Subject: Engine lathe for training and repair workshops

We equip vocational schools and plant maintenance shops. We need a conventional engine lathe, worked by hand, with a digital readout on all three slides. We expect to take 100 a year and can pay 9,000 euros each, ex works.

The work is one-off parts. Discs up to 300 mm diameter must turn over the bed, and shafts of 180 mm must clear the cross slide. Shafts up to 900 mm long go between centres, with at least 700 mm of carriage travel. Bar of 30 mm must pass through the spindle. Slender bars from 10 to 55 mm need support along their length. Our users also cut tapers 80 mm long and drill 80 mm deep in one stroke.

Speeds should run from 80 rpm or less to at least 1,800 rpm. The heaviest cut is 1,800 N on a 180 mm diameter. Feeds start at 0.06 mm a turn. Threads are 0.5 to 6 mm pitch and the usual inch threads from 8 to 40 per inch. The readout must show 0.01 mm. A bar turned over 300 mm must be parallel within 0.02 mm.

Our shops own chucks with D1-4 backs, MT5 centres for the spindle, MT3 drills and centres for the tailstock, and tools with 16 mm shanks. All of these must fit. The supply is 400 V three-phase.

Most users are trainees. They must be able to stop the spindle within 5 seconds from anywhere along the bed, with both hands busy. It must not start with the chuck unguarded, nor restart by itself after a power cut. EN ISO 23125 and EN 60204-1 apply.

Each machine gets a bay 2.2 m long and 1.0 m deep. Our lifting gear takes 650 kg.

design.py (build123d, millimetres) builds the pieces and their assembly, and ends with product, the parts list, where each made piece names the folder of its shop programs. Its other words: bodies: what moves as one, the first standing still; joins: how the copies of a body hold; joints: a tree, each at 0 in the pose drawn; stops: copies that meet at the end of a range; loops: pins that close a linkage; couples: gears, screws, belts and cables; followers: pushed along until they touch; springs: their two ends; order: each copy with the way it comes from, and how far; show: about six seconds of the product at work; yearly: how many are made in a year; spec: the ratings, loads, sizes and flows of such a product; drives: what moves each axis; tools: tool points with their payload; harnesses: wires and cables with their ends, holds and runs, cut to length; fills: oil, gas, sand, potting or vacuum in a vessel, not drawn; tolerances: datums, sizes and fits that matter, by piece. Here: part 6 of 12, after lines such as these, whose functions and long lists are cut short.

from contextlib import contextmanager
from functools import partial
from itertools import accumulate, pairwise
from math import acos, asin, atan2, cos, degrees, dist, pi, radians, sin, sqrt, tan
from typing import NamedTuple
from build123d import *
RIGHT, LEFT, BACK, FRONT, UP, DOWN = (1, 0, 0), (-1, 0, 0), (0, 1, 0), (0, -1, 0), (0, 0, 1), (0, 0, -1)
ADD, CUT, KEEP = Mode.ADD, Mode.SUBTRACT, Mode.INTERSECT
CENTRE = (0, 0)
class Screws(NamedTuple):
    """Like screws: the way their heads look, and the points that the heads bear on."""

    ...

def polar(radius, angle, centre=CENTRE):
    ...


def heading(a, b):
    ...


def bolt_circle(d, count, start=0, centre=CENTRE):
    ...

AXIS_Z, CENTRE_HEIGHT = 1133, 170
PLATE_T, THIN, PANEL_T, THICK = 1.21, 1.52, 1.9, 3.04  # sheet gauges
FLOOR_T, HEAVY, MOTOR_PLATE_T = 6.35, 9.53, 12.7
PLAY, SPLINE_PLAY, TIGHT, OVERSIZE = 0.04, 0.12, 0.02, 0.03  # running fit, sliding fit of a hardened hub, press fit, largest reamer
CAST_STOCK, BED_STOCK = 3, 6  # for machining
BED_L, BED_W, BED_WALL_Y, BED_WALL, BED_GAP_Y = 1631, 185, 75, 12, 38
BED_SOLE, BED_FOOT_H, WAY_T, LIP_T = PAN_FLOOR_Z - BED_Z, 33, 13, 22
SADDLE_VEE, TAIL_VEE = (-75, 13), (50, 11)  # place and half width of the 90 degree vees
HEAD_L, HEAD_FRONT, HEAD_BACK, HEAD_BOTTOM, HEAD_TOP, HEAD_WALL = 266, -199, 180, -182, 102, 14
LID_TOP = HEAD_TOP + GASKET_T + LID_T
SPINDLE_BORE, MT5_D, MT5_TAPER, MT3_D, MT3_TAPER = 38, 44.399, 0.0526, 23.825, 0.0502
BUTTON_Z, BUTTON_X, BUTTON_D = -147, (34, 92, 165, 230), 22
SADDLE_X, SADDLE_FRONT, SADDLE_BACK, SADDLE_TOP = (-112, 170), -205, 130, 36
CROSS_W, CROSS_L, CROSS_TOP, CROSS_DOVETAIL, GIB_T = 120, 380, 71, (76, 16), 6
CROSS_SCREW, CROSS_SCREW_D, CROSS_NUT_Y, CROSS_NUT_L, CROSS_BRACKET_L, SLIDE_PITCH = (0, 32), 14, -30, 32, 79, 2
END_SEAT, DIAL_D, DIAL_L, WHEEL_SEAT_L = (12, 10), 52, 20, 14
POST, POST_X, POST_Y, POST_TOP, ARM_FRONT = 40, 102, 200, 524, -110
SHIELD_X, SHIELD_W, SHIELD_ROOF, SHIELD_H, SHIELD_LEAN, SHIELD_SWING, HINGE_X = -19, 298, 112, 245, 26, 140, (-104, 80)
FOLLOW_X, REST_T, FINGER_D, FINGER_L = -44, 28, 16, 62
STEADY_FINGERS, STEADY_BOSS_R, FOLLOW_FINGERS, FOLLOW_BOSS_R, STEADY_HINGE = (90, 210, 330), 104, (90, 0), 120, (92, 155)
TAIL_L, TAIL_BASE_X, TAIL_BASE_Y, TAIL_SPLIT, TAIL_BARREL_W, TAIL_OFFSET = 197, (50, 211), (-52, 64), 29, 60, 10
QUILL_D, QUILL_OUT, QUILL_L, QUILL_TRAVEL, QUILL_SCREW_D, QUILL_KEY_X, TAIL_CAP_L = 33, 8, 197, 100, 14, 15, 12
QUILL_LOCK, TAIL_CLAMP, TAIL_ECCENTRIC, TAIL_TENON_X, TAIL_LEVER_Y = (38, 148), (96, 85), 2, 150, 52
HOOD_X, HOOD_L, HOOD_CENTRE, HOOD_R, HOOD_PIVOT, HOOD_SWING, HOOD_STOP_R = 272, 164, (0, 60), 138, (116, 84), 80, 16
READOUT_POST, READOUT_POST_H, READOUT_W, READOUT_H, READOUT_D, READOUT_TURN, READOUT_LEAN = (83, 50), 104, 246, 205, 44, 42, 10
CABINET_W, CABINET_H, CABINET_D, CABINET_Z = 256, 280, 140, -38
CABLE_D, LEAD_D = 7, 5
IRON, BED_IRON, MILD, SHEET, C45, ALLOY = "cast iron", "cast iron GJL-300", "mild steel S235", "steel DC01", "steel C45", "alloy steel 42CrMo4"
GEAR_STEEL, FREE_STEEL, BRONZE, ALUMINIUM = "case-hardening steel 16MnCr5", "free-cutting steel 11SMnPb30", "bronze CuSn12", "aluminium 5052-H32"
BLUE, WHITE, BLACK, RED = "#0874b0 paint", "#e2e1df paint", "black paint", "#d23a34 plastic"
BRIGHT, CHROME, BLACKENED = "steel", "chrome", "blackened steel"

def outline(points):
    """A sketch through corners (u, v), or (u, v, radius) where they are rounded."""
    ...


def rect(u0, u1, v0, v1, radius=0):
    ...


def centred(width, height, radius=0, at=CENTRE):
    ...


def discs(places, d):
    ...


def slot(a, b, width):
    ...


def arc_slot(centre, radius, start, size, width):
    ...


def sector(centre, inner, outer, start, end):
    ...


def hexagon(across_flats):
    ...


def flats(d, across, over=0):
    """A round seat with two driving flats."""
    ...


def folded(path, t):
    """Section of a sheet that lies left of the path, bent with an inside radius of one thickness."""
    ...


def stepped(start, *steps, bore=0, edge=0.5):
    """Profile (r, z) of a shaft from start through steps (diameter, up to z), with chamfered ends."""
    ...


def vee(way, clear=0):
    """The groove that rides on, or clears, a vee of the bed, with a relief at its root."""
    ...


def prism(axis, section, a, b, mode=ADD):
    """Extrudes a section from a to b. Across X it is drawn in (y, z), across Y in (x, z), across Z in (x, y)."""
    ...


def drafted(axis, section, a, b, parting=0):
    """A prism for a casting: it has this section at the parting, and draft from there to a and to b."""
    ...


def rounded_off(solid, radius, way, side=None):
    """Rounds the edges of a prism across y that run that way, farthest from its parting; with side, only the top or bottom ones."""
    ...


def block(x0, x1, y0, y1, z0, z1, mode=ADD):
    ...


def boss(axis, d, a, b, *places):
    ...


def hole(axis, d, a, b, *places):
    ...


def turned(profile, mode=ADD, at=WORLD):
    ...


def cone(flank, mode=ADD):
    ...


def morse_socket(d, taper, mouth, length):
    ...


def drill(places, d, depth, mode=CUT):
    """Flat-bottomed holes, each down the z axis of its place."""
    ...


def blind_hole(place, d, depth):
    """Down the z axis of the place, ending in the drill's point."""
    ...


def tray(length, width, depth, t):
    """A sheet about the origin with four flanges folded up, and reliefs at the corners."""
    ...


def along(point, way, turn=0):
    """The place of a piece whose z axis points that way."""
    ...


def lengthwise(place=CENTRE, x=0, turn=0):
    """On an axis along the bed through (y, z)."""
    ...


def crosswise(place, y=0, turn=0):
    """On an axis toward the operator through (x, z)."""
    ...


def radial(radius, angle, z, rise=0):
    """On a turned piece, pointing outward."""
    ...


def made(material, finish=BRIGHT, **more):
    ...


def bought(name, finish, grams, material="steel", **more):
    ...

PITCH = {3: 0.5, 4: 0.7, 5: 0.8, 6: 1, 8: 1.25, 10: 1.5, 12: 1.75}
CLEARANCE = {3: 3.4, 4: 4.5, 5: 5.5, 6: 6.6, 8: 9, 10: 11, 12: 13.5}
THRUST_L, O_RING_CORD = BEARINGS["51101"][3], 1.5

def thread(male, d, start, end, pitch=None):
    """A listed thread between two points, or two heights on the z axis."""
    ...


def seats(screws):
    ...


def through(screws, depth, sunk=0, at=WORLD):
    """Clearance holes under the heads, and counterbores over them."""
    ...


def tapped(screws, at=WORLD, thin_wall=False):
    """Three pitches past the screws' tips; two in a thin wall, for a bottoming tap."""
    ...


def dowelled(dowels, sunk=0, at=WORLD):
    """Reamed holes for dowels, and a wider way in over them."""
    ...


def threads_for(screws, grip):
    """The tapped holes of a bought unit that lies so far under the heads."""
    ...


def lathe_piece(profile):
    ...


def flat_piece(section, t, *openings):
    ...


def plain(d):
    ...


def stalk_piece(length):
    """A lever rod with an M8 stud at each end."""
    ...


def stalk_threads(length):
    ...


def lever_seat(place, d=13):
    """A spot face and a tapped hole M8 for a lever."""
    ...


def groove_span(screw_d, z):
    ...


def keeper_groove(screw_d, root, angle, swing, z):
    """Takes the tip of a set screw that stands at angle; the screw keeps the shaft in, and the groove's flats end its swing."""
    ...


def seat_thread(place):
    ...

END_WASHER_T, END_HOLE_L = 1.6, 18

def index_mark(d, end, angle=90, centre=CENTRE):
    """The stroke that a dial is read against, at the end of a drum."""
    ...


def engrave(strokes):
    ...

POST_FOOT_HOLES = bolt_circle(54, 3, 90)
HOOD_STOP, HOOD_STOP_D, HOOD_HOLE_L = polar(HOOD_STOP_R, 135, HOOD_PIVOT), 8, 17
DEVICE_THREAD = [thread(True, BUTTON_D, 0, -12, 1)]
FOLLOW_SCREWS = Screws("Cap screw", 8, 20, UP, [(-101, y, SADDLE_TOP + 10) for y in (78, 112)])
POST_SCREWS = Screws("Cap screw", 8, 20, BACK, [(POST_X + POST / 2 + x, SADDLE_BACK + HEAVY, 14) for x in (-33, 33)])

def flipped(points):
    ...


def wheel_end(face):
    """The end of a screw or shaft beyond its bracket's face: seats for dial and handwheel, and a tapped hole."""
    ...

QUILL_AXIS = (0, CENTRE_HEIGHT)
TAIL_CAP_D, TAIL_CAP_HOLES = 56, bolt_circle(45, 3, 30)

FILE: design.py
TAIL_INDEX = index_mark(TAIL_CAP_D, TAIL_CAP_L)
TAIL_CAP_SCREWS = Screws("Cap screw", 4, 16, RIGHT, [(TAIL_L + TAIL_CAP_L - 5, y, CENTRE_HEIGHT + z) for y, z in TAIL_CAP_HOLES])
OFFSET_LUG, OFFSET_SCREW_L, OFFSET_Z = 12, 40, TAIL_SPLIT + 12
OFFSET_SCREWS = [Screws("Set screw", 8, OFFSET_SCREW_L, way, [(TAIL_TENON_X, way[1] * (OFFSET_LUG + OFFSET_SCREW_L), OFFSET_Z)]) for way in (FRONT, BACK)]
TAIL_BUFFER = Screws("Cap screw", 8, 20, LEFT, [(TAIL_BASE_X[0], 0, 16)])  # meets the saddle before the cross scale and its cables are hit
CLAMP_GUIDE_Y = -24  # a dowel of the base passes through the clamp plate here, and keeps it across the bed
CLAMP_GUIDE = Screws("Dowel", 8, 60, DOWN, [(TAIL_CLAMP[0], CLAMP_GUIDE_Y, -40)])
# The quill's key is a hardened plug in the underside of the barrel, with a tongue in the quill's slot. Its heights count from the quill's axis.
QUILL_KEY_D, QUILL_KEY_END, QUILL_KEY_GROOVE, QUILL_TONGUE_W, QUILL_TONGUE_L, QUILL_SLOT_FLOOR = 22, -31, (19, -24.5), 6, 20, -13.5
QUILL_KEY_SCREW = Screws("Set screw", 6, 10, BACK, [(QUILL_KEY_X, QUILL_KEY_GROOVE[0] / 2 + 10, CENTRE_HEIGHT + QUILL_KEY_GROOVE[1])])
TAIL_OILERS = [along((x, 0, CENTRE_HEIGHT + 28), UP) for x in (66, 170)]  # quill and screw
MT3_SHANK, QUILL_EJECT = 81, 3  # wound back past its zero, the quill runs the centre against the screw's tip, which pushes it out
QUILL_END, QUILL_BORE, QUILL_NUT_L, QUILL_TIP = QUILL_L - QUILL_OUT, 20, 30, MT3_SHANK - QUILL_OUT + 0.5
LOCK_PAD_D, CLAMP_SHAFT_D, CLAMP_NECK_D, LEVER_STALK_L = 18, 18, 14, (19, 92)
LOCK_SWING, CLAMP_SWING, CLAMP_NECK = (-37, 0), (-90, 0), 21  # the lock's lever swings as far as the clamp's
# The quill lock's screw draws two brass pads together, and their hollows wedge under the quill.
LOCK_SCREW_D, LOCK_SCREW_TIP, PAD_GAP, PAD_END = 10, 23, 5, TAIL_BARREL_W / 2 + 1
CLAMP_KEEPER = Screws("Set screw", 6, 10, LEFT, [(TAIL_CLAMP[0] - 17.1, 30, TAIL_CLAMP[1])])


def rides_on_bed(x0, x1, half_width):
    """Relieves a foot so that it bears on the inner flat and the inner vee only."""
    block(x0, x1, -BED_GAP_Y + 2, half_width, -1, 2, CUT)
    prism("X", vee(TAIL_VEE), x0, x1, CUT)
    prism("X", vee(SADDLE_VEE, 3), x0, x1, CUT)


@made(IRON, WHITE)
def make_tailstock_base():
    with BuildPart() as part:
        prism("Z", rect(*TAIL_BASE_X, *TAIL_BASE_Y, 3), 0, TAIL_SPLIT)
        block(TAIL_TENON_X - 17, TAIL_TENON_X + 17, *TAIL_BASE_Y, TAIL_SPLIT, TAIL_SPLIT + 6)
        block(TAIL_TENON_X - 10, TAIL_TENON_X + 10, -OFFSET_LUG, OFFSET_LUG, TAIL_SPLIT, OFFSET_Z + 8)
        rides_on_bed(*TAIL_BASE_X, TAIL_BASE_Y[1])
        tapped(TAIL_BUFFER)
        dowelled(CLAMP_GUIDE)
        hole("Z", 12.1, 0, TAIL_SPLIT, (TAIL_CLAMP[0], 0))
    return part.part


TAIL_NECK, TAIL_ROOM, TAIL_ROOM_Z = 38, rect(TAIL_CLAMP[0] - 22, 186, -OFFSET_LUG - TAIL_OFFSET - 1, OFFSET_LUG + TAIL_OFFSET + 1, 8), 126


def tailstock_casting():
    """Parted along its middle, and solid where the core goes."""
    half, shoulder, under = TAIL_BARREL_W / 2, 62, CENTRE_HEIGHT - 31
    barrel = drafted("Y", rect(-CAST_STOCK, TAIL_L + CAST_STOCK, under, CENTRE_HEIGHT + 28), -half, half)
    with BuildPart() as part:
        add(drafted("Y", [(54, shoulder - 4), (TAIL_L + 7, shoulder - 4), (TAIL_L - 2, under + 6), (25, under + 6)], -TAIL_NECK, TAIL_NECK))
        prism("X", [(-TAIL_NECK, 0), (TAIL_NECK, 0), (TAIL_NECK, 104), (half - 4, under + 6), (4 - half, under + 6), (-TAIL_NECK, 104)], 0, TAIL_BASE_X[1], KEEP)
        for side in TAIL_BASE_Y:
            add(rounded_off(drafted("Y", rect(*TAIL_BASE_X, TAIL_SPLIT - 4, shoulder), 0, side), 5, RIGHT, UP))
        add(rounded_off(rounded_off(barrel, 7, RIGHT, UP), 2, RIGHT, DOWN))
    return part.part


def tailstock_room():
    with BuildPart() as part:
        prism("Z", TAIL_ROOM, 0, TAIL_ROOM_Z)
        fillet(part.edges().group_by(Axis.Z)[-1], 6)
    return part.part


@made(IRON, WHITE)
def make_tailstock_body():
    half = TAIL_BARREL_W / 2
    with BuildPart() as part:
        add(tailstock_casting())
        add(tailstock_room(), mode=CUT)
        block(0, 2 * TAIL_L, -BED_W, BED_W, TAIL_SPLIT, 2 * CENTRE_HEIGHT, KEEP)
        prism("X", centred(BED_W, 66, 0, QUILL_AXIS), TAIL_L, TAIL_BASE_X[1], CUT)
        hole("X", QUILL_D, 0, TAIL_L, QUILL_AXIS)
        block(TAIL_TENON_X - 17.02, TAIL_TENON_X + 17.02, *TAIL_BASE_Y, TAIL_SPLIT, TAIL_SPLIT + 6.5, CUT)
        hole("Y", 8, *TAIL_BASE_Y, (TAIL_TENON_X, OFFSET_Z))
        hole("Y", LOCK_PAD_D, -half, half, QUILL_LOCK)
        hole("Y", CLAMP_SHAFT_D, 0, TAIL_NECK, TAIL_CLAMP)
        hole("Y", 10, -31, 0, TAIL_CLAMP)
        drill([seat * Pos(0, 0, 47) for seat in seats(CLAMP_KEEPER)], CLEARANCE[CLAMP_KEEPER.d], 45)
        drill([seat * Pos(0, 0, 2) for seat in seats(CLAMP_KEEPER)], CLAMP_KEEPER.d, 12)
        tapped(TAIL_CAP_SCREWS)
        hole("Z", QUILL_KEY_D, CENTRE_HEIGHT + QUILL_KEY_END - 1, CENTRE_HEIGHT, (QUILL_KEY_X, 0))
        hole("Y", QUILL_KEY_SCREW.d, 0, half, QUILL_KEY_SCREW.heads[0][::2])
        drill(TAIL_OILERS, 6, 14)
    return part.part


QUILL_TICKS = [[(x, QUILL_D / 2, z) for x in (-4, 4)] for z in range(0, QUILL_TRAVEL + 1, 5)]
QUILL_SOCKET = morse_socket(MT3_D, MT3_TAPER, -QUILL_OUT, (MT3_D - QUILL_BORE) / MT3_TAPER)  # MT3

@made(C45)
def make_quill():
    reach = (QUILL_TONGUE_L - QUILL_TONGUE_W) / 2
    with BuildPart() as part:
        turned(stepped(-QUILL_OUT, (QUILL_D - 0.03, QUILL_END), bore=QUILL_BORE, edge=1))
        cone(QUILL_SOCKET, CUT)
        hole("Z", 22, QUILL_END - QUILL_NUT_L, QUILL_END)
        prism("Y", slot((0, QUILL_KEY_X - reach - QUILL_EJECT), (0, QUILL_KEY_X + reach + QUILL_TRAVEL), QUILL_TONGUE_W + 0.06), -QUILL_D, QUILL_SLOT_FLOOR, CUT)
        engrave(QUILL_TICKS)
    return part.part


@made(C45)
def make_quill_key():
    (root, groove), shoulder, reach = QUILL_KEY_GROOVE, -QUILL_D / 2 - 0.2, (QUILL_TONGUE_L - QUILL_TONGUE_W) / 2
    with BuildPart() as part:
        boss("Z", QUILL_KEY_D - 0.03, QUILL_KEY_END, shoulder)
        chamfer(part.edges().sort_by(Axis.Z)[0], 0.5)
        turned(rect(root / 2, QUILL_KEY_D, *groove_span(QUILL_KEY_SCREW.d, groove)), CUT)
        prism("Z", slot((-reach, 0), (reach, 0), QUILL_TONGUE_W), shoulder, QUILL_SLOT_FLOOR - 0.2)
    return part.part


@made(BRONZE, "bronze", threads=[thread(False, QUILL_SCREW_D, QUILL_END - QUILL_NUT_L, QUILL_END, SLIDE_PITCH)])
def make_quill_nut():
    return lathe_piece(stepped(QUILL_END - QUILL_NUT_L, (22 + 2 * TIGHT, QUILL_END), bore=QUILL_SCREW_D))


TAIL_FACE = TAIL_L + TAIL_CAP_L + 0.1


@made(C45, threads=[thread(True, QUILL_SCREW_D, QUILL_TIP, QUILL_END + QUILL_EJECT, SLIDE_PITCH)])
def make_quill_screw():  # Tr14x2 left hand
    with BuildPart() as part:
        turned(stepped(QUILL_TIP, (QUILL_SCREW_D, TAIL_L - 4), (20, TAIL_L), (12, TAIL_FACE + 1)))
        wheel_end(TAIL_FACE)
    return part.part


@made(FREE_STEEL, CHROME)
def make_tailstock_cap():
    with BuildPart() as part:
        turned(stepped(0, (TAIL_CAP_D, TAIL_CAP_L), bore=END_SEAT[0] + OVERSIZE))
        hole("Z", 26, 0, THRUST_L)
        hole("Z", CLEARANCE[4], 0, TAIL_CAP_L, *TAIL_CAP_HOLES)
        hole("Z", 8, TAIL_CAP_L - 5, TAIL_CAP_L, *TAIL_CAP_HOLES)
        engrave(TAIL_INDEX)
    return part.part


@bought("dead centre MT3 DIN 806", BRIGHT, 360)
def make_dead_centre():
    shank, out = MT3_SHANK, 57
    return lathe_piece([(0, shank), ((MT3_D - shank * MT3_TAPER) / 2, shank), (MT3_D / 2, 0), (12.05, -5), (12.05, 12.05 / tan(radians(30)) - out), (0, -out)])


TAIL_LEVER_SEAT = radial(11, 0, -TAIL_LEVER_Y, -8)


def lever_shaft(*steps):
    turned(stepped(-TAIL_LEVER_Y - 12, *steps))
    lever_seat(TAIL_LEVER_SEAT, 11)


@made(C45, CHROME, threads=[*seat_thread(TAIL_LEVER_SEAT), thread(True, LOCK_SCREW_D, 0, LOCK_SCREW_TIP)])
def make_quill_lock():
    with BuildPart() as part:
        lever_shaft((26, -PAD_END), (LOCK_SCREW_D, LOCK_SCREW_TIP))
    return part.part


def lock_pad(start, end):
    turned(stepped(start, (LOCK_PAD_D - PLAY, end)))
    hole("Y", QUILL_D - 0.03, -LOCK_PAD_D, LOCK_PAD_D, (CENTRE_HEIGHT - QUILL_LOCK[1], 0))


@made("brass C360", "brass", threads=[thread(False, LOCK_SCREW_D, PAD_GAP, LOCK_SCREW_TIP + 4.5)])
def make_front_lock_pad():
    with BuildPart() as part:
        lock_pad(PAD_GAP, PAD_END)
        hole("Z", LOCK_SCREW_D, PAD_GAP, LOCK_SCREW_TIP + 4.5)
    return part.part


@made("brass C360", "brass")
def make_rear_lock_pad():
    with BuildPart() as part:
        lock_pad(-PAD_END, -PAD_GAP)
        hole("Z", LOCK_SCREW_D + 0.2, -PAD_END, -PAD_GAP)
    return part.part


@made(C45, CHROME, threads=seat_thread(TAIL_LEVER_SEAT))
def make_clamp_eccentric():
    keeper_y = CLAMP_KEEPER.heads[0][1]
    with BuildPart() as part:
        lever_shaft((26, -38.1), (CLAMP_SHAFT_D - PLAY, -CLAMP_NECK), (10 - PLAY, 30))
        keeper_groove(CLAMP_KEEPER.d, 7, 90, CLAMP_SWING, -keeper_y)
        boss("Z", CLAMP_NECK_D - 0.1, -CLAMP_NECK, CLAMP_NECK, (TAIL_ECCENTRIC, 0))
    return part.part


CLAMP_PLATE_Z, CLAMP_PLATE_W = -LIP_T - MOTOR_PLATE_T, 44


@made(C45, BLACKENED, threads=[thread(True, 12, CLAMP_PLATE_Z - 16, CLAMP_PLATE_Z + 6)])
def make_clamp_bolt():
    eye = TAIL_CLAMP[1] + TAIL_ECCENTRIC
    with BuildPart() as part:
        turned(stepped(CLAMP_PLATE_Z - 16, (12, eye - 15), (32, eye + 15)))
        for side in (-1, 1):
            block(-17, 17, side * 8, side * 17, eye - 15, eye + 15, CUT)
        prism("Y", slot((-TAIL_ECCENTRIC, eye), (TAIL_ECCENTRIC, eye), CLAMP_NECK_D), -8, 8, CUT)
    return part.part


@made(MILD, BLACKENED)
def make_clamp_plate():
    return flat_piece(flats(2 * (BED_WALL_Y - BED_WALL) - 4, CLAMP_PLATE_W), MOTOR_PLATE_T, plain(13), discs([(CLAMP_GUIDE_Y, 0)], CLEARANCE[CLAMP_GUIDE.d]))


@made(FREE_STEEL, CHROME, threads=stalk_threads(LEVER_STALK_L[0]))
def make_lock_stalk():
    return stalk_piece(LEVER_STALK_L[0])


@made(FREE_STEEL, CHROME, threads=stalk_threads(LEVER_STALK_L[1]))
def make_clamp_stalk():
    return stalk_piece(LEVER_STALK_L[1])


@bought("tapered grip M8 x 44", "black plastic", 14, "bakelite", threads=[thread(False, 8, 0, 12)])
def make_lever_grip():
    return lathe_piece([(4, 0), (7.5, 0), (10, 44, 3), (0, 44), (0, 12), (4, 12)])


# ======== Steady and follow rest; places on them are (y, z)

REST_INNER, REST_OUTER, FINGER_BOSS_D, FINGER_END_WALL = 50, 86, 27.5, 10
STEADY_FOOT_H, STEADY_FOOT_L, STEADY_LATCH_Y, STEADY_LATCH_H, STEADY_SWING, STEADY_TONGUE, STEADY_PIN_D = 22, 44, -87, 30, 155, 12, 6


def finger_places(angles, radius):
    """At the outer end of each finger's boss, pointing outward; -x of each points to the tailstock."""
    return [lengthwise(QUILL_AXIS) * radial(radius, angle, 0) for angle in angles]


def finger_lock(place):
    return place * along((-6 - 10, 0, -46), LEFT)


def finger_bosses(places, length):
    r = FINGER_BOSS_D / 2
    for place in places:
        turned([(0, CAST_STOCK), (r, CAST_STOCK - 1), (r, -length), (0, -length - 1)], at=place)


def finger_bores(places):
    for place in places:
        blind_hole(place * along((0, 0, -FINGER_END_WALL - 65.5), DOWN), FINGER_D, 64)
    drill([place * Pos(0, 0, CAST_STOCK) for place in places], FINGER_BOSS_D + 1, CAST_STOCK)
    drill(places, 8.1, FINGER_END_WALL)
    drill([finger_lock(place) for place in places], 6, 12)


STEADY_PLACES, FOLLOW_PLACES = finger_places(STEADY_FINGERS, STEADY_BOSS_R), finger_places(FOLLOW_FINGERS, FOLLOW_BOSS_R)


def steady_base_casting():
    half, latch = REST_T / 2, rect(-98, -70, 136, STEADY_HINGE[1] + CAST_STOCK, 2)
    with BuildPart() as part:
        for section in (sector(QUILL_AXIS, REST_INNER, REST_OUTER, 188, 349), rect(-58, 58, 12, 116), latch, slot(STEADY_HINGE, (72, 136), 20)):
            add(drafted("X", section, -half, half))
        add(drafted("X", rect(-61, 66, -CAST_STOCK, 14, 2), -STEADY_FOOT_L / 2, STEADY_FOOT_L / 2))
        finger_bosses(STEADY_PLACES[1:], 56)
        for side in (-half, half):
            add(drafted("X", rect(-40, 40, STEADY_FOOT_H + 2, 84, 8), 0, side, side), mode=CUT)
    return part.part


@made(IRON, WHITE)
def make_steady_base():
    half, (hinge_y, joint) = REST_T / 2, STEADY_HINGE
    with BuildPart() as part:
        add(steady_base_casting())
        split(bisect_by=Plane.XY)
        rides_on_bed(-STEADY_FOOT_L / 2, STEADY_FOOT_L / 2, 66)
        prism("X", rect(-22, 22, STEADY_FOOT_H, 50, 7), -half, half, CUT)
        block(-half, half, -100, hinge_y - 11, joint, 200, CUT)
        prism("Z", centred(STEADY_TONGUE + 0.1, 34, 3.5, (0, hinge_y)), joint - 12, 200, CUT)
        finger_bores(STEADY_PLACES[1:])
        hole("X", STEADY_PIN_D, -half, half, STEADY_HINGE)
        hole("Z", 8, joint - 16, joint, (0, STEADY_LATCH_Y))
        hole("Z", 13, 0, STEADY_FOOT_H)
    return part.part


def steady_top_casting():
    half, joint = REST_T / 2, STEADY_HINGE[1]
    with BuildPart() as part:
        for section in (sector(QUILL_AXIS, REST_INNER, REST_OUTER - 8, -18, 198), rect(-98, -70, joint - CAST_STOCK, joint + STEADY_LATCH_H + 1.5, 2)):
            add(drafted("X", section, -half, half))
        add(drafted("X", slot(STEADY_HINGE, (68, 184), 20), -STEADY_TONGUE / 2 - 2, STEADY_TONGUE / 2 + 2))
        finger_bosses(STEADY_PLACES[:1], 56)
    return part.part


@made(IRON, WHITE)
def make_steady_top():
    half, (hinge_y, joint) = REST_T / 2, STEADY_HINGE
    with BuildPart() as part:
        add(steady_top_casting())
        block(-half, half, -100, REST_OUTER - 8, 100, joint, CUT)
        for side in (-1, 1):
            prism("Z", rect(side * STEADY_TONGUE / 2, side * REST_T, hinge_y - 22, hinge_y + 22, 7), 100, joint + 15, CUT)
        finger_bores(STEADY_PLACES[:1])
        hole("X", STEADY_PIN_D + OVERSIZE, -half, half, STEADY_HINGE)
        hole("Z", CLEARANCE[8], joint, 200, (0, STEADY_LATCH_Y))
        hole("Z", 16, joint + STEADY_LATCH_H, 200, (0, STEADY_LATCH_Y))
    return part.part


@bought("star knob 26 with stud M8x42", "black plastic", 30, threads=[thread(True, 8, 0, -42)])
def make_steady_knob():
    with BuildPart() as part:
        turned(stepped(-42, (8, 0), (14, 16), (26, 28)))
        hole("Z", 8, 16, 28, *bolt_circle(29, 5))
    return part.part


FOLLOW_FOOT_X = (SADDLE_X[0] + 2 - FOLLOW_X, -CROSS_W / 2 - 4 - FOLLOW_X)
FOLLOW_SIDE = [(67, SADDLE_TOP - 4), (122, SADDLE_TOP - 4), (122, 56), (103, 130), (103, CENTRE_HEIGHT + 5), (67, CENTRE_HEIGHT + 5)]


def follow_rest_casting():
    half, (left, right), foot = REST_T / 2, FOLLOW_FOOT_X, FOLLOW_SCREWS.heads[0][2] + 4
    crank = [(left, 0), (right, 0), (right, 80, 8), (half, 112, 12), (half, 200), (-half, 200), (-half, 128, 12), (left + 20, 96, 12), (left + 20, foot + 0.5, 3), (left, foot)]
    with BuildPart() as part:
        add(drafted("X", FOLLOW_SIDE, left, half))
        prism("Y", crank, 0, 200, KEEP)
        add(drafted("X", sector(QUILL_AXIS, 68, 104, 0, 100), -half, half))
        finger_bosses(FOLLOW_PLACES, 62)
    return part.part


@made(IRON, WHITE)
def make_follow_rest():
    with BuildPart() as part:
        add(follow_rest_casting())
        split(bisect_by=Plane.XY.offset(SADDLE_TOP))
        finger_bores(FOLLOW_PLACES)
        block(FOLLOW_FOOT_X[0], FOLLOW_FOOT_X[0] + 17, 0, 200, FOLLOW_SCREWS.heads[0][2], 60, CUT)
        through(FOLLOW_SCREWS, 12, at=Pos(-FOLLOW_X, 0, 0))
    return part.part


FINGER_TRAVEL, FINGER_TOP = 28, -FINGER_END_WALL - 3.1
FINGER_THREAD = [thread(False, 8, FINGER_TOP, FINGER_TOP - 42)]
FINGER_KNOB_SCREW = Screws("Set screw", 4, 6, LEFT, [(PLAY / 2 - 10, 0, 4.5)])


def finger_piece(length):
    tip = -FINGER_END_WALL - length
    with BuildPart() as part:
        turned([(0, tip), (3, tip), ((FINGER_D - PLAY) / 2, tip + 8), ((FINGER_D - PLAY) / 2, FINGER_TOP), (0, FINGER_TOP)])
        hole("Z", 8, FINGER_TOP - 42, FINGER_TOP)
        prism("X", slot((0, -46), (0, -46 + FINGER_TRAVEL), 6.06), -FINGER_D, -6, CUT)
    return part.part


@made(BRONZE, "bronze", threads=FINGER_THREAD)
def make_rest_finger():
    return finger_piece(FINGER_L)


@made(BRONZE, "bronze", threads=FINGER_THREAD)
def make_follow_finger():  # both rests take bars from 8 to 64
    return finger_piece(FINGER_L + FOLLOW_BOSS_R - STEADY_BOSS_R)


@made(FREE_STEEL, threads=[thread(True, 8, FINGER_TOP, FINGER_TOP - 38)])
def make_finger_screw():
    with BuildPart() as part:
        turned(stepped(FINGER_TOP - 38, (8, FINGER_TOP), (14, -FINGER_END_WALL - 1), (8 - PLAY, 14)))
        cone([(7, -FINGER_END_WALL - 1), ((8 - PLAY) / 2, 0.8 - FINGER_END_WALL)])  # bears in the point of its bore
    return part.part


@bought("knurled knob 30, bore 8 H7, for set screw M4", BLACKENED, 80, threads=threads_for(FINGER_KNOB_SCREW, -1))
def make_finger_knob():
    with BuildPart() as part:
        turned([(4, 0.1), (11, 0.1), (11, 8), (15, 9), (15, 20, 3), (0, 20), (0, 14), (4, 14)])
        hole("Z", 3, 8, 20, *bolt_circle(31, 12))
        tapped(FINGER_KNOB_SCREW, Pos(-1, 0))
    return part.part


# ======== Chuck guard

HOOD_ARC, HOOD_GRIP_ANGLE, HOOD_GRIP_SPAN = (4, 169), 159, 112
AT_HOOD_GRIP = lengthwise(HOOD_CENTRE) * radial(HOOD_R, HOOD_GRIP_ANGLE, HOOD_X + HOOD_L / 2)
SENSOR_L, SENSOR_H, SENSOR_GRIP = 150, 24, 21
AT_HOOD_SENSOR = lengthwise(HOOD_CENTRE) * radial(HOOD_R, 50, HOOD_X + SENSOR_L / 2) * Rot(0, 0, 180)
SENSOR_SCREWS = Screws("Cap screw", 5, 30, UP, [(x, 0, SENSOR_GRIP) for x in (-55, 55)])
MAGNET_Y = 96
MAGNET_SCREWS = Screws("Button screw", 4, 10, UP, [(HEAD_L - 10, MAGNET_Y + y, LID_TOP + 3) for y in (-22, 22)])


@made(SHEET, "#ddd8d2 paint")
def make_hood():
    with BuildPart() as part:
        prism("X", sector(HOOD_CENTRE, HOOD_R - THIN, HOOD_R, *HOOD_ARC), HOOD_X, HOOD_X + HOOD_L)
        drill([AT_HOOD_GRIP * Pos(side * HOOD_GRIP_SPAN / 2, 0, 1) for side in (-1, 1)], CLEARANCE[6], 4)
        through(SENSOR_SCREWS, SENSOR_H + 4, at=AT_HOOD_SENSOR)
    return part.part


@made(SHEET, "#ddd8d2 paint")
def make_hood_rim():
    with BuildPart() as part:
        prism("Z", rect(88, HOOD_R, 60, 116, 10), 0, THICK)
        prism("Z", sector(HOOD_CENTRE, 60, HOOD_R - THIN, *HOOD_ARC), 0, THICK, KEEP)
        prism("Z", sector(HOOD_CENTRE, HOOD_R - 18, HOOD_R - THIN, *HOOD_ARC), 0, THICK)
        fillet(part.edges().filter_by(Axis.Z).sort_by_distance((*polar(HOOD_R - 18, 28, HOOD_CENTRE), 0))[0], 4)
        hole("Z", 12.5, 0, THICK, HOOD_PIVOT)
        prism("Z", arc_slot(HOOD_PIVOT, HOOD_STOP_R, heading(HOOD_PIVOT, HOOD_STOP), HOOD_SWING, HOOD_STOP_D + 0.2), 0, THICK, CUT)
    return part.part


HOOD_END = HOOD_X + HOOD_L + 0.2


@made(FREE_STEEL, CHROME, threads=[thread(True, 10, HEAD_L - 14, HEAD_L)])
def make_hood_rod():
    with BuildPart() as part:
        turned(stepped(HEAD_L - HOOD_HOLE_L + 3 * PITCH[10], (10, HEAD_L), (12, HOOD_END)))
        prism("Z", hexagon(19), HEAD_L, HOOD_X - 0.1)
        hole("Z", 6, HOOD_END - END_HOLE_L, HOOD_END)
    return part.part


def bridge_handle(span, height, thickness):
    """Stands on z = 0, with a tapped hole M6 in each foot."""
    outer, inner = span / 2 + 9, span / 2 - 9
    with BuildPart() as part:
        prism("Y", [(-outer, 0), (-outer + 3, height, 20), (outer - 3, height, 20), (outer, 0), (inner, 0), (inner - 2, height - thickness, 9), (2 - inner, height - thickness, 9), (-inner, 0)], -9, 9)
        fillet([edge for edge in part.edges() if abs(edge.center().Y) > 8 and edge.center().Z > 1], 4)
        hole("Z", 6, 0, 12, (-span / 2, 0), (span / 2, 0))
    return part.part


def handle_threads(span):
    return [thread(False, 6, (x, 0, 0), (x, 0, 12)) for x in (-span / 2, span / 2)]


@bought("bridge handle 112", RED, 45, "PA6", threads=handle_threads(HOOD_GRIP_SPAN))
def make_hood_handle():
    return bridge_handle(HOOD_GRIP_SPAN, 42, 13)


@bought("coded magnetic guard switch 24 V 1 A", "#c8c4c0 plastic", 95, "PA6")
def make_hood_sensor():
    with BuildPart() as part:
        prism("Z", centred(SENSOR_L, 26, 3), 0, SENSOR_H)
        through(SENSOR_SCREWS, SENSOR_GRIP, SENSOR_H - SENSOR_GRIP)
    return part.part


@bought("coded magnet on foot for guard switch", "#c8c4c0 plastic", 40, "PA6")
def make_hood_magnet():
    with BuildPart() as part:
        prism("X", rect(MAGNET_Y - 29, MAGNET_Y + 29, LID_TOP, LID_TOP + 3), HEAD_L - 16, HEAD_L - 2)
        prism("X", rect(MAGNET_Y - 13, MAGNET_Y + 13, LID_TOP, LID_TOP + 64, 2), HEAD_L - 12, HEAD_L + 2)
        through(MAGNET_SCREWS, 3)
    return part.part


# ======== Carriage shield

SHIELD_GRIP_SPAN, SHIELD_FLANGE, BEAM_LEFT, HINGE_R = 194, 24, -140, 4
SHIELD_HINGE = (ARM_FRONT - 1, POST_TOP + HINGE_R)
ROOF_FRONT = (ARM_FRONT - SHIELD_ROOF, POST_TOP - 10)
ROOF_FALL = degrees(atan2(POST_TOP - ROOF_FRONT[1], ARM_FRONT - ROOF_FRONT[0]))
ON_SHIELD = Pos(SHIELD_X, *ROOF_FRONT) * Rot(-SHIELD_LEAN, 0, 0)
ON_ROOF = Pos(0, ARM_FRONT, POST_TOP) * Rot(ROOF_FALL, 0, 0)
AT_SHIELD_GRIP = ON_SHIELD * along((0, SHIELD_FLANGE / 2 + 1, -SHIELD_H), DOWN)
WINDOW_W, WINDOW_H, WINDOW_LAP, WINDOW_T = 226, 152, 16, 4
HINGE_HOLES = [(x, 16) for x in (-15, 15)]
LAMP_X, CLIP_EYE = (-96, 96), (20, 3)
LAMP_LEAD, POST_OUTLET = (40, ARM_FRONT + POST / 2), along((POST_X + POST / 2, POST_Y + POST, 300), BACK)  # the lamp's cable runs in the tubes
LAMP_SCREWS = Screws("Cap screw", 4, 25, DOWN, [(x, ARM_FRONT + POST / 2, POST_TOP - POST - 19) for x in (LAMP_X[0] + 8, LAMP_X[1] - 8)])
CLIP_SCREWS = Screws("Button screw", 5, 10, RIGHT, [(POST_X + POST + 2, POST_Y + 26, z) for z in (128, 232)])


def square_tube(axis, centre, a, b):
    prism(axis, centred(POST, POST, 4, centre), a, b)
    prism(axis, centred(POST - 6, POST - 6, 1, centre), a, b, CUT)


@made(MILD, WHITE)
def make_post_flange():
    return flat_piece(centred(90, 44, 4), HEAVY, discs([(-33, 0), (33, 0)], CLEARANCE[8]), plain(10))


@made(MILD, WHITE)
def make_post_stub():
    with BuildPart() as part:
        square_tube("Z", CENTRE, 0, POST_Y - SADDLE_BACK - HEAVY)
    return part.part


CABLE_BRACKET = (POST_X + POST + 16, 166, -42)


@made(SHEET, WHITE)
def make_cable_bracket():  # hangs under the stub and takes the cables along
    x, y, z = CABLE_BRACKET
    top = POST_SCREWS.heads[0][2] - POST / 2
    with BuildPart() as part:
        prism("Y", folded([(x - 36, top), (x - 36, z), (x + 14, z)], THICK), y - 15, y + 15)
    return part.part


MITRE = [(POST_Y - 1, POST_TOP - POST - 1), (POST_Y + POST + 1, POST_TOP + 1)]


@made(MILD, WHITE)
def make_shield_post():
    with BuildPart() as part:
        square_tube("Z", (POST_X + POST / 2, POST_Y + POST / 2), -10, POST_TOP)
        prism("X", [*MITRE, (MITRE[0][0], MITRE[1][1])], POST_X, POST_X + POST, CUT)
        tapped(CLIP_SCREWS)
        drill([POST_OUTLET], 12, 4)
    return part.part


ARM_MITRE = [(POST_X + POST + 1, ARM_FRONT - 1), (POST_X - 1, ARM_FRONT + POST + 1)]


@made(MILD, WHITE)
def make_shield_arm():
    with BuildPart() as part:
        square_tube("Y", (POST_X + POST / 2, POST_TOP - POST / 2), ARM_FRONT, POST_Y + POST)
        prism("X", [*MITRE, (MITRE[1][0], MITRE[0][1])], POST_X, POST_X + POST, CUT)
        prism("Z", [*ARM_MITRE, (ARM_MITRE[1][0], ARM_MITRE[0][1])], POST_TOP - POST, POST_TOP, CUT)
    return part.part


@made(MILD, WHITE)
def make_shield_beam():
    with BuildPart() as part:
        square_tube("X", (ARM_FRONT + POST / 2, POST_TOP - POST / 2), BEAM_LEFT, POST_X + POST)
        prism("Z", [*ARM_MITRE, (ARM_MITRE[0][0], ARM_MITRE[1][1])], POST_TOP - POST, POST_TOP, CUT)
        hole("Z", 5, POST_TOP - 4, POST_TOP, *[(x + u, SHIELD_HINGE[0] + v) for x in HINGE_X for u, v in HINGE_HOLES])
        tapped(LAMP_SCREWS)
        hole("Z", 12, POST_TOP - POST, POST_TOP - POST + 4, LAMP_LEAD)
    return part.part


@made(SHEET, WHITE)
def make_shield_stop():
    lean = 55.5
    foot = (SHIELD_HINGE[0] + HINGE_R * tan(radians(lean / 2)), POST_TOP)
    with BuildPart() as part:
        prism("X", folded([polar(46, lean, foot), foot, (ARM_FRONT + POST - 4, POST_TOP)], THICK), SHIELD_X - 16, SHIELD_X + 16)
    return part.part


@made(SHEET, WHITE)
def make_shield_frame():
    bottom = polar(SHIELD_H, 270 - SHIELD_LEAN, ROOF_FRONT)
    with BuildPart() as part:
        prism("X", folded([(ARM_FRONT, POST_TOP - 22), (ARM_FRONT, POST_TOP), ROOF_FRONT, bottom, polar(SHIELD_FLANGE, -SHIELD_LEAN, bottom)], PANEL_T), SHIELD_X - SHIELD_W / 2, SHIELD_X + SHIELD_W / 2)
        extrude(ON_SHIELD * (Plane.XZ * outline(centred(WINDOW_W, WINDOW_H, 10, (0, -SHIELD_H / 2)))), 3, both=True, mode=CUT)
        drill([AT_SHIELD_GRIP * Pos(side * SHIELD_GRIP_SPAN / 2, 0, 0) for side in (-1, 1)], CLEARANCE[6], PANEL_T)
        drill([ON_ROOF * Pos(x + u, -v, 0) for x in HINGE_X for u, v in HINGE_HOLES], CLEARANCE[5], PANEL_T)
    return part.part


@made("PC", "clear")
def make_shield_window():
    return flat_piece(centred(WINDOW_W + 2 * WINDOW_LAP, WINDOW_H + 2 * WINDOW_LAP, 10), WINDOW_T)


@bought("bridge handle 194", RED, 80, "PA6", threads=handle_threads(SHIELD_GRIP_SPAN))
def make_shield_handle():
    return bridge_handle(SHIELD_GRIP_SPAN, 44, 15)


HINGE = "friction hinge 52, 2.5 N m"
HINGE_T = 2


@bought(HINGE, BLACKENED, 35)
def make_hinge_fixed_leaf():
    with BuildPart() as part:
        block(-26, 26, 0, 26, -HINGE_R, HINGE_T - HINGE_R)
        boss("X", 2 * HINGE_R - 0.2, -26, 26)
        block(-10.1, 10.1, -5, 6, -5, 5, CUT)
        boss("X", 4, -11, 11)
        hole("Z", CLEARANCE[5], -HINGE_R, 0, *HINGE_HOLES)
    return part.part


@bought(HINGE, BLACKENED, 30)
def make_hinge_moving_leaf():
    pin = tuple((ON_ROOF.inverse() * Pos(0, *SHIELD_HINGE)).position)[1:]
    with BuildPart() as part:
        block(-26, 26, -25, -5, 0, HINGE_T)
        block(-10, 10, -5, pin[0], 0, HINGE_T)
        boss("X", 2 * HINGE_R - 0.4, -10, 10, pin)
        hole("X", 4.05, -10, 10, pin)
        hole("Z", CLEARANCE[5], 0, HINGE_T, *[(u, -v) for u, v in HINGE_HOLES])
    return part.part


@bought("LED machine lamp 24 V 6 W", "#6c6c6c plastic", 220, "aluminium")
def make_work_lamp():
    with BuildPart() as part:
        prism("X", centred(30, 24, 9, (ARM_FRONT + POST / 2, POST_TOP - POST - 12)), *LAMP_X)
        through(LAMP_SCREWS, 19, 5)
    return part.part


@bought("cable clip 5", "black plastic", 3, "PA6")
def make_cable_clip():
    with BuildPart() as part:
        block(-7, CLIP_EYE[0], -13, 13, -2, 0)
        boss("Y", 12, -13, 13, CLIP_EYE)
        hole("Y", LEAD_D, -13, 13, CLIP_EYE)
        hole("Z", CLEARANCE[5], -2, 0)
    return part.part


# ======== Readout; its frame stands on the lower edge of its back

POST_CAP = LID_TOP + READOUT_POST_H
ON_POST = Pos(*READOUT_POST, POST_CAP) * Rot(0, 0, READOUT_TURN)
READOUT_HEEL = (20, 12, 9)
READOUT = Pos(*READOUT_HEEL) * Rot(-READOUT_LEAN, 0, 0)
READOUT_BACK_SCREWS = Screws("Button screw", 4, 10, BACK, [(side * (READOUT_W / 2 - 9), 0, z) for side in (-1, 1) for z in (9, READOUT_H - 9)])
READOUT_MOUNT_SCREWS = Screws("Button screw", 6, 8, BACK, [(x - READOUT_HEEL[0], THICK, 50) for x in (-14, 14)])
READOUT_SOCKETS = [along((x, 0, z), BACK) for x, z in ((-90, 70), (-60, 120), (-30, 120), (0, 120))]  # supply, three scales
SOCKET_COPIES = ("Supply socket-1", "Scale socket-1", "Scale socket-2", "Scale socket-3")
SOCKET_NETS, FRONT_NETS = [("AUX24", "0V")] + [("+5V", "GND", f"{axis}_A", f"{axis}_B", f"{axis}_R") for axis in ("LONG", "CROSS", "TOP")], ("+5V", "GND", "TX", "RX")
BOARD_W, BOARD_H, BOARD_T, BOARD_AT, BOARD_PLUGS, STANDOFF_H = 76, 140, 1.6, (70, 104), (-48, -14, 30, 8, 50), 8
BOARD_HOLES = [(u * (BOARD_W / 2 - 5), v * (BOARD_H / 2 - 5)) for u in (-1, 1) for v in (-1, 1)]
AT_BOARD = crosswise(BOARD_AT, -STANDOFF_H)
KEYPAD_W, KEYPAD_H, SCREEN = READOUT_W - 32, READOUT_H - 36, rect(-96, 58, -6, 72, 2)


@made(FREE_STEEL, CHROME)
def make_readout_post():
    with BuildPart() as part:
        turned(stepped(0, (70, 8), (32, 66), (20, READOUT_POST_H), edge=1))
        hole("Z", CLEARANCE[6], 0, 8, *POST_FOOT_HOLES)
        hole("Z", 8, READOUT_POST_H - 18, READOUT_POST_H)
    return part.part


@made(SHEET, BLACK)
def make_readout_bracket():
    heel = READOUT_HEEL[1:]
    corner = (heel[0] - (heel[1] - THICK) * tan(radians(READOUT_LEAN)), THICK)
    with BuildPart() as part:
        prism("X", folded([polar(64, 90 - READOUT_LEAN, heel), corner, (-16, THICK)], THICK), -24, 24)
        hole("Z", CLEARANCE[8], 0, THICK)
        through(READOUT_MOUNT_SCREWS, THICK, at=READOUT)
    return part.part


READOUT_MIDDLE = (0, READOUT_H / 2)


def readout_casting():
    with BuildPart() as part:
        add(drafted("Y", centred(READOUT_W, READOUT_H, 8, READOUT_MIDDLE), -READOUT_D, 0))
        fillet(part.edges().group_by(Axis.Y)[0], 5)
    return part.part


def readout_room():
    wall = 6
    with BuildPart() as part:
        add(drafted("Y", centred(READOUT_W - 2 * wall, READOUT_H - 2 * wall, 24, READOUT_MIDDLE), wall + 1 - READOUT_D, 0))
        add(drafted("Y", centred(KEYPAD_W - 10, KEYPAD_H - 10, 5, READOUT_MIDDLE), -READOUT_D, 0))
    return part.part


@made("aluminium A356", "#b4b4b0 paint")
def make_readout_case():
    with BuildPart() as part:
        add(readout_casting())
        add(readout_room(), mode=CUT)
        split(bisect_by=Plane.XZ.offset(THICK))
        prism("Y", centred(KEYPAD_W + 0.5, KEYPAD_H + 0.5, 4, READOUT_MIDDLE), -READOUT_D, 2 - READOUT_D, CUT)
        tapped(READOUT_BACK_SCREWS)
    return part.part


@made(ALUMINIUM, "#b4b4b0 paint")
def make_readout_back():
    with BuildPart() as part:
        prism("Y", centred(READOUT_W, READOUT_H, 8, (0, READOUT_H / 2)), -THICK, 0)
        through(READOUT_BACK_SCREWS, THICK)
        tapped(READOUT_MOUNT_SCREWS)
        drill(READOUT_SOCKETS, 16.3, THICK)
        drill([AT_BOARD * Pos(place) for place in BOARD_HOLES], 4.2, STANDOFF_H)
    return part.part


@bought("STANDOFF M3x8", "zinc steel", 0.5)
def make_standoff():
    return lathe_piece([(1.5, 0), (2.1, 0), (2.1, STANDOFF_H), (1.5, STANDOFF_H)])


@made("FR4", "green plastic")
def make_readout_board():  # rectifier, 5 V converter, and a controller that counts the three scales
    return flat_piece(centred(BOARD_W, BOARD_H), BOARD_T, discs(BOARD_HOLES, 3.2))


FRONT_UNIT = "membrane keypad with 7 inch LCD and serial lead, 5 V 2 W"


@bought(FRONT_UNIT, "#565c66 plastic", 120, "PC")
def make_keypad():
    banks = [((70, 33), 1, 6), ((87, 33), 1, 6), ((-89, -48), 2, 4), ((-52, -48), 3, 4), ((-16, -48), 1, 4), ((22, -48), 4, 3), ((60, -48), 1, 4), ((82, -48), 1, 4)]
    with BuildPart() as part:
        prism("Z", centred(KEYPAD_W, KEYPAD_H, 4), 0, 1.5)
        prism("Z", SCREEN, 0, 1.5, CUT)
        with BuildSketch(Plane.XY.offset(1.5)):
            for middle, columns, rows in banks:
                with Locations(middle), GridLocations(12, 13, columns, rows):
                    Rectangle(10, 10)
        extrude(amount=1)
    return part.part


@bought(FRONT_UNIT, "#8c9a38 plastic", 180, "PC")
def make_screen():
    return flat_piece(SCREEN, 7)


# ======== Control cabinet, from the middle of its floor, which lies on the headstock's back

CABINET = along((HEAD_L / 2, HEAD_BACK, CABINET_Z), BACK)
CHASSIS_Z = THIN + 2 * END_WASHER_T  # washers keep the tips of its screws off the floor
CHASSIS_TOP = CHASSIS_Z + THICK
CABINET_SCREWS = Screws("Cap screw", 6, 16, UP, [(x, y, CHASSIS_TOP) for x in (-108, 108) for y in (-118, 118)])
RAIL_Y, RAIL_L, RAIL_HOLE_IN, RAIL_TOP = (-70, 12, 88), 220, 10, CHASSIS_TOP + 7.5
ISOLATOR_AT, TRANSFORMER_AT, TRANSFORMER_HOLES, EARTH_AT, EARTH_COLLAR = (80, RAIL_Y[2]), (-40, RAIL_Y[2]), ((-35, -29), (35, 29)), (34, 116), 12
RAIL_HOLES = [(side * (RAIL_L / 2 - RAIL_HOLE_IN), y) for y in RAIL_Y for side in (-1, 1)]
RAIL_SCREWS = Screws("Button screw", 4, 6, UP, [(*place, CHASSIS_TOP + 1) for place in RAIL_HOLES])
TRANSFORMER_SCREWS = Screws("Button screw", 4, 6, UP, [(TRANSFORMER_AT[0] + x, TRANSFORMER_AT[1] + y, CHASSIS_TOP + 3) for x, y in TRANSFORMER_HOLES])
TRANSFORMER_TERMINALS = lengthwise((0, 54), 52)
CABINET_LID_SCREWS = [Screws("Button screw", 5, 10, way, [(x, way[1] * (CABINET_H / 2 + THIN + 0.05), CABINET_D - 10) for x in (-90, 90)]) for way in (FRONT, BACK)]
FLOOR_GLANDS = (("motor", -108, CABLE_D), ("buttons", -80, CABLE_D), ("cover", -54, LEAD_D), ("brake", -30, LEAD_D), ("lever", -6, LEAD_D), ("mains", 40, CABLE_D), ("lamp", 104, LEAD_D))
CABINET_GLANDS = {
    **{name: (along((x, CABINET_H / 2, 108), BACK, 30), d) for name, x, d in FLOOR_GLANDS},
    "hood": (along((CABINET_W / 2, 52, 22), RIGHT), CABLE_D),
    "readout": (along((-108, -CABINET_H / 2, 50), FRONT), LEAD_D),
}


class Device(NamedTuple):
    """The sizes of a device on a rail."""

    width: float
    height: float
    depth: float
    poles: int

    def terminal(self, pole, side):
        return self.width * ((pole + 0.5) / self.poles - 0.5), side * (self.height / 2 - 6), 0.7 * self.depth


DEVICES = {
    "Contactor": Device(45, 76, 84, 6),
    "Motor breaker": Device(45, 88, 76, 3),
    "Fuse holder": Device(35, 62, 58, 2),
    "Safety relay": Device(22.5, 72, 64, 3),
    "Terminal strip": Device(130, 46, 38, 25),
    "Isolator": Device(36, 60, 60, 3),
}


@made(SHEET, WHITE)
def make_cabinet():
    with BuildPart() as part:
        tray(CABINET_W, CABINET_H, CABINET_D, THIN)
        through(CABINET_SCREWS, CHASSIS_TOP)
        for screws in CABINET_LID_SCREWS:
            drill(seats(screws), 6.4, 4)
        drill([place for place, _ in CABINET_GLANDS.values()], 16.3, THIN)
    return part.part


CABINET_GASKET_T = 3
AT_CABINET_LID = along((0, 0, CABINET_D + CABINET_GASKET_T - 1 + THIN), DOWN)


@made("foam", "black rubber")
def make_cabinet_gasket():  # closed-cell EPDM; the cabinet's rim squeezes it by a third
    return flat_piece(centred(CABINET_W - 1, CABINET_H - 1, 1), CABINET_GASKET_T, centred(CABINET_W - 21, CABINET_H - 21, 4))


@made(SHEET, WHITE)
def make_cabinet_lid():
    with BuildPart() as part:
        tray(CABINET_W + 2 * THIN + 0.6, CABINET_H + 2 * THIN + 0.1, 22, THIN)
        hole("Z", BUTTON_D + 0.5, 0, THIN, (ISOLATOR_AT[0], -ISOLATOR_AT[1]))
        for screws in CABINET_LID_SCREWS:
            through(screws, THIN, at=AT_CABINET_LID.inverse())
    return part.part


@bought("CLINCH M5", "zinc steel", 1)
def make_clinch_nut():
    return lathe_piece([(2.5, -0.9), (3.2, -0.9), (3.2, 0), (4.35, 0), (4.35, 2), (2.5, 2)])


@made("galvanised steel DX51D", "zinc steel", threads=[thread(False, 5, (*EARTH_AT, CHASSIS_TOP), (*EARTH_AT, CHASSIS_Z))])
def make_chassis_plate():
    with BuildPart() as part:
        prism("Z", centred(CABINET_W - 16, CABINET_H - 16, 4), CHASSIS_Z, CHASSIS_TOP)
        through(CABINET_SCREWS, THICK)
        tapped(RAIL_SCREWS)
        tapped(TRANSFORMER_SCREWS)
        hole("Z", 5, CHASSIS_Z, CHASSIS_TOP, EARTH_AT)
    return part.part

@bought("earthing stud M5 with collar", "brass", 6, "brass", threads=[thread(True, 5, 0, -THICK), thread(True, 5, EARTH_COLLAR, EARTH_COLLAR + 10)])
def make_earth_stud():
    with BuildPart() as part:
        boss("Z", 5, -THICK, EARTH_COLLAR + 10)
        prism("Z", hexagon(10), 0, EARTH_COLLAR)
    return part.part


@bought("DIN rail 35 x 7.5, 220 long", "zinc steel", 75)
def make_din_rail():
    half = [(13.5, 0), (13.5, 6.5), (17.5, 6.5), (17.5, 7.5), (12.5, 7.5), (12.5, 1)]
    with BuildPart() as part:
        prism("X", half + flipped(half)[::-1], -RAIL_L / 2, RAIL_L / 2)
        hole("Z", CLEARANCE[4], 0, 1, *[(x, 0) for x, _ in RAIL_HOLES[:2]])
    return part.part


def rail_device(name):
    """Stands on the rail's face and hooks behind its lips; each pole has a terminal at both ends, entered from the front."""
    width, height, depth, poles = device = DEVICES[name]
    shoulder = device.terminal(0, 1)[2]
    half = [(17.5, 0), (17.5, -1), (17, -1), (17.5, -4), (height / 2, -4), (height / 2, shoulder), (height / 2 - 13, shoulder), (height / 2 - 13, depth)]
    with BuildPart() as part:
        prism("X", half + flipped(half)[::-1], -width / 2, width / 2)
        hole("Z", 4, shoulder - 8, depth, *[device.terminal(pole, side)[:2] for pole in range(poles) for side in (-1, 1)])
    return part.part


@bought("contactor 400 V 9 A with a make and a break contact, coil 24 V AC", "#d8d6cc plastic", 320, "PA6")
def make_contactor():
    return rail_device("Contactor")


@bought("motor breaker with overload trip 400 V 2.5-4 A", "#3c3c3c plastic", 280, "PA6")
def make_motor_breaker():
    return rail_device("Motor breaker")


@bought("fuse holder 2-pole with fuses 10x38 2 A", "#d8d6cc plastic", 120, "PA6")
def make_fuse_holder():
    return rail_device("Fuse holder")


@bought("safety relay for a coded magnetic switch, 24 V AC, contacts 6 A", "#e8d060 plastic", 150, "PA6")
def make_safety_relay():
    return rail_device("Safety relay")


@bought("terminal strip 25-way 2.5 mm2", "grey plastic", 200, "PA6")
def make_terminal_strip():
    return rail_device("Terminal strip")


@bought("control transformer 400 / 24 V 100 VA", "dark grey paint", 2100)
def make_transformer():
    face, _, height = TRANSFORMER_TERMINALS.position
    with BuildPart() as part:
        prism("Z", centred(84, 70, 3), 0, 3)
        block(-42, 42, -22, 22, 2, 72)
        prism("Z", centred(54, 74, 10), 16, 58)
        block(42, face, -21, 21, height - 8, height + 8)
        block(-42, 42, -18, 18, 0, 8, CUT)  # its foot bridges a rail
        hole("Z", CLEARANCE[4], 0, 3, *TRANSFORMER_HOLES)
    return part.part


ISOLATOR_HANDLE, ISOLATOR_SHAFT_D, ISOLATOR_SOCKET = "lockable door handle with shaft for an isolator", 6, 14


@bought("isolator 3-pole 400 V 16 A", "#3c3c3c plastic", 110, "PA6")
def make_isolator():
    depth = DEVICES["Isolator"].depth
    with BuildPart() as part:
        add(rail_device("Isolator"))
        hole("Z", ISOLATOR_SHAFT_D + 0.1, depth - ISOLATOR_SOCKET - 1, depth)
    return part.part


@bought(ISOLATOR_HANDLE, "#e8d060 plastic", 30, "PA6", threads=DEVICE_THREAD)
def make_isolator_bezel():
    return lathe_piece(stepped(-12, (BUTTON_D, 0), (56, 6), bore=12.1))


@bought(ISOLATOR_HANDLE, RED, 20, "PA6")
def make_isolator_grip():
    tip = RAIL_TOP + DEVICES["Isolator"].depth - ISOLATOR_SOCKET - AT_CABINET_LID.position.Z
    with BuildPart() as part:
        turned(stepped(tip, (ISOLATOR_SHAFT_D, -12), (12, 6), (36, 11)))
        prism("Z", centred(44, 10, 4), 11, 22)
    return part.part


# ======== Cable fittings

GLAND_L, SOCKET_L, GLAND_THREAD = 25, 14, [thread(True, 16, 0, -8, 1.5)]


def gland(d):
    with BuildPart() as part:
        turned(stepped(-8, (16, 7), (19, GLAND_L), edge=1))
        prism("Z", hexagon(19), 0, 4)
        hole("Z", d, -8, GLAND_L)
    return part.part


@bought("cable gland M16x1.5 for cable 7", "grey plastic", 8, "PA6", threads=GLAND_THREAD)
def make_gland():
    return gland(CABLE_D)


@bought("cable gland M16x1.5 for cable 5", "grey plastic", 8, "PA6", threads=GLAND_THREAD)
def make_small_gland():
    return gland(LEAD_D)


@bought("sealing grommet 12 for cable 7", "black rubber", 1, "rubber NBR")
def make_large_grommet():
    return lathe_piece(stepped(-5, (12, 0), (16, 2), bore=CABLE_D))


@bought("lock nut M16x1.5", "grey plastic", 1, "PA6", threads=[thread(False, 16, 0, 4, 1.5)])
def make_gland_nut():
    return flat_piece(hexagon(20), 4, plain(16))
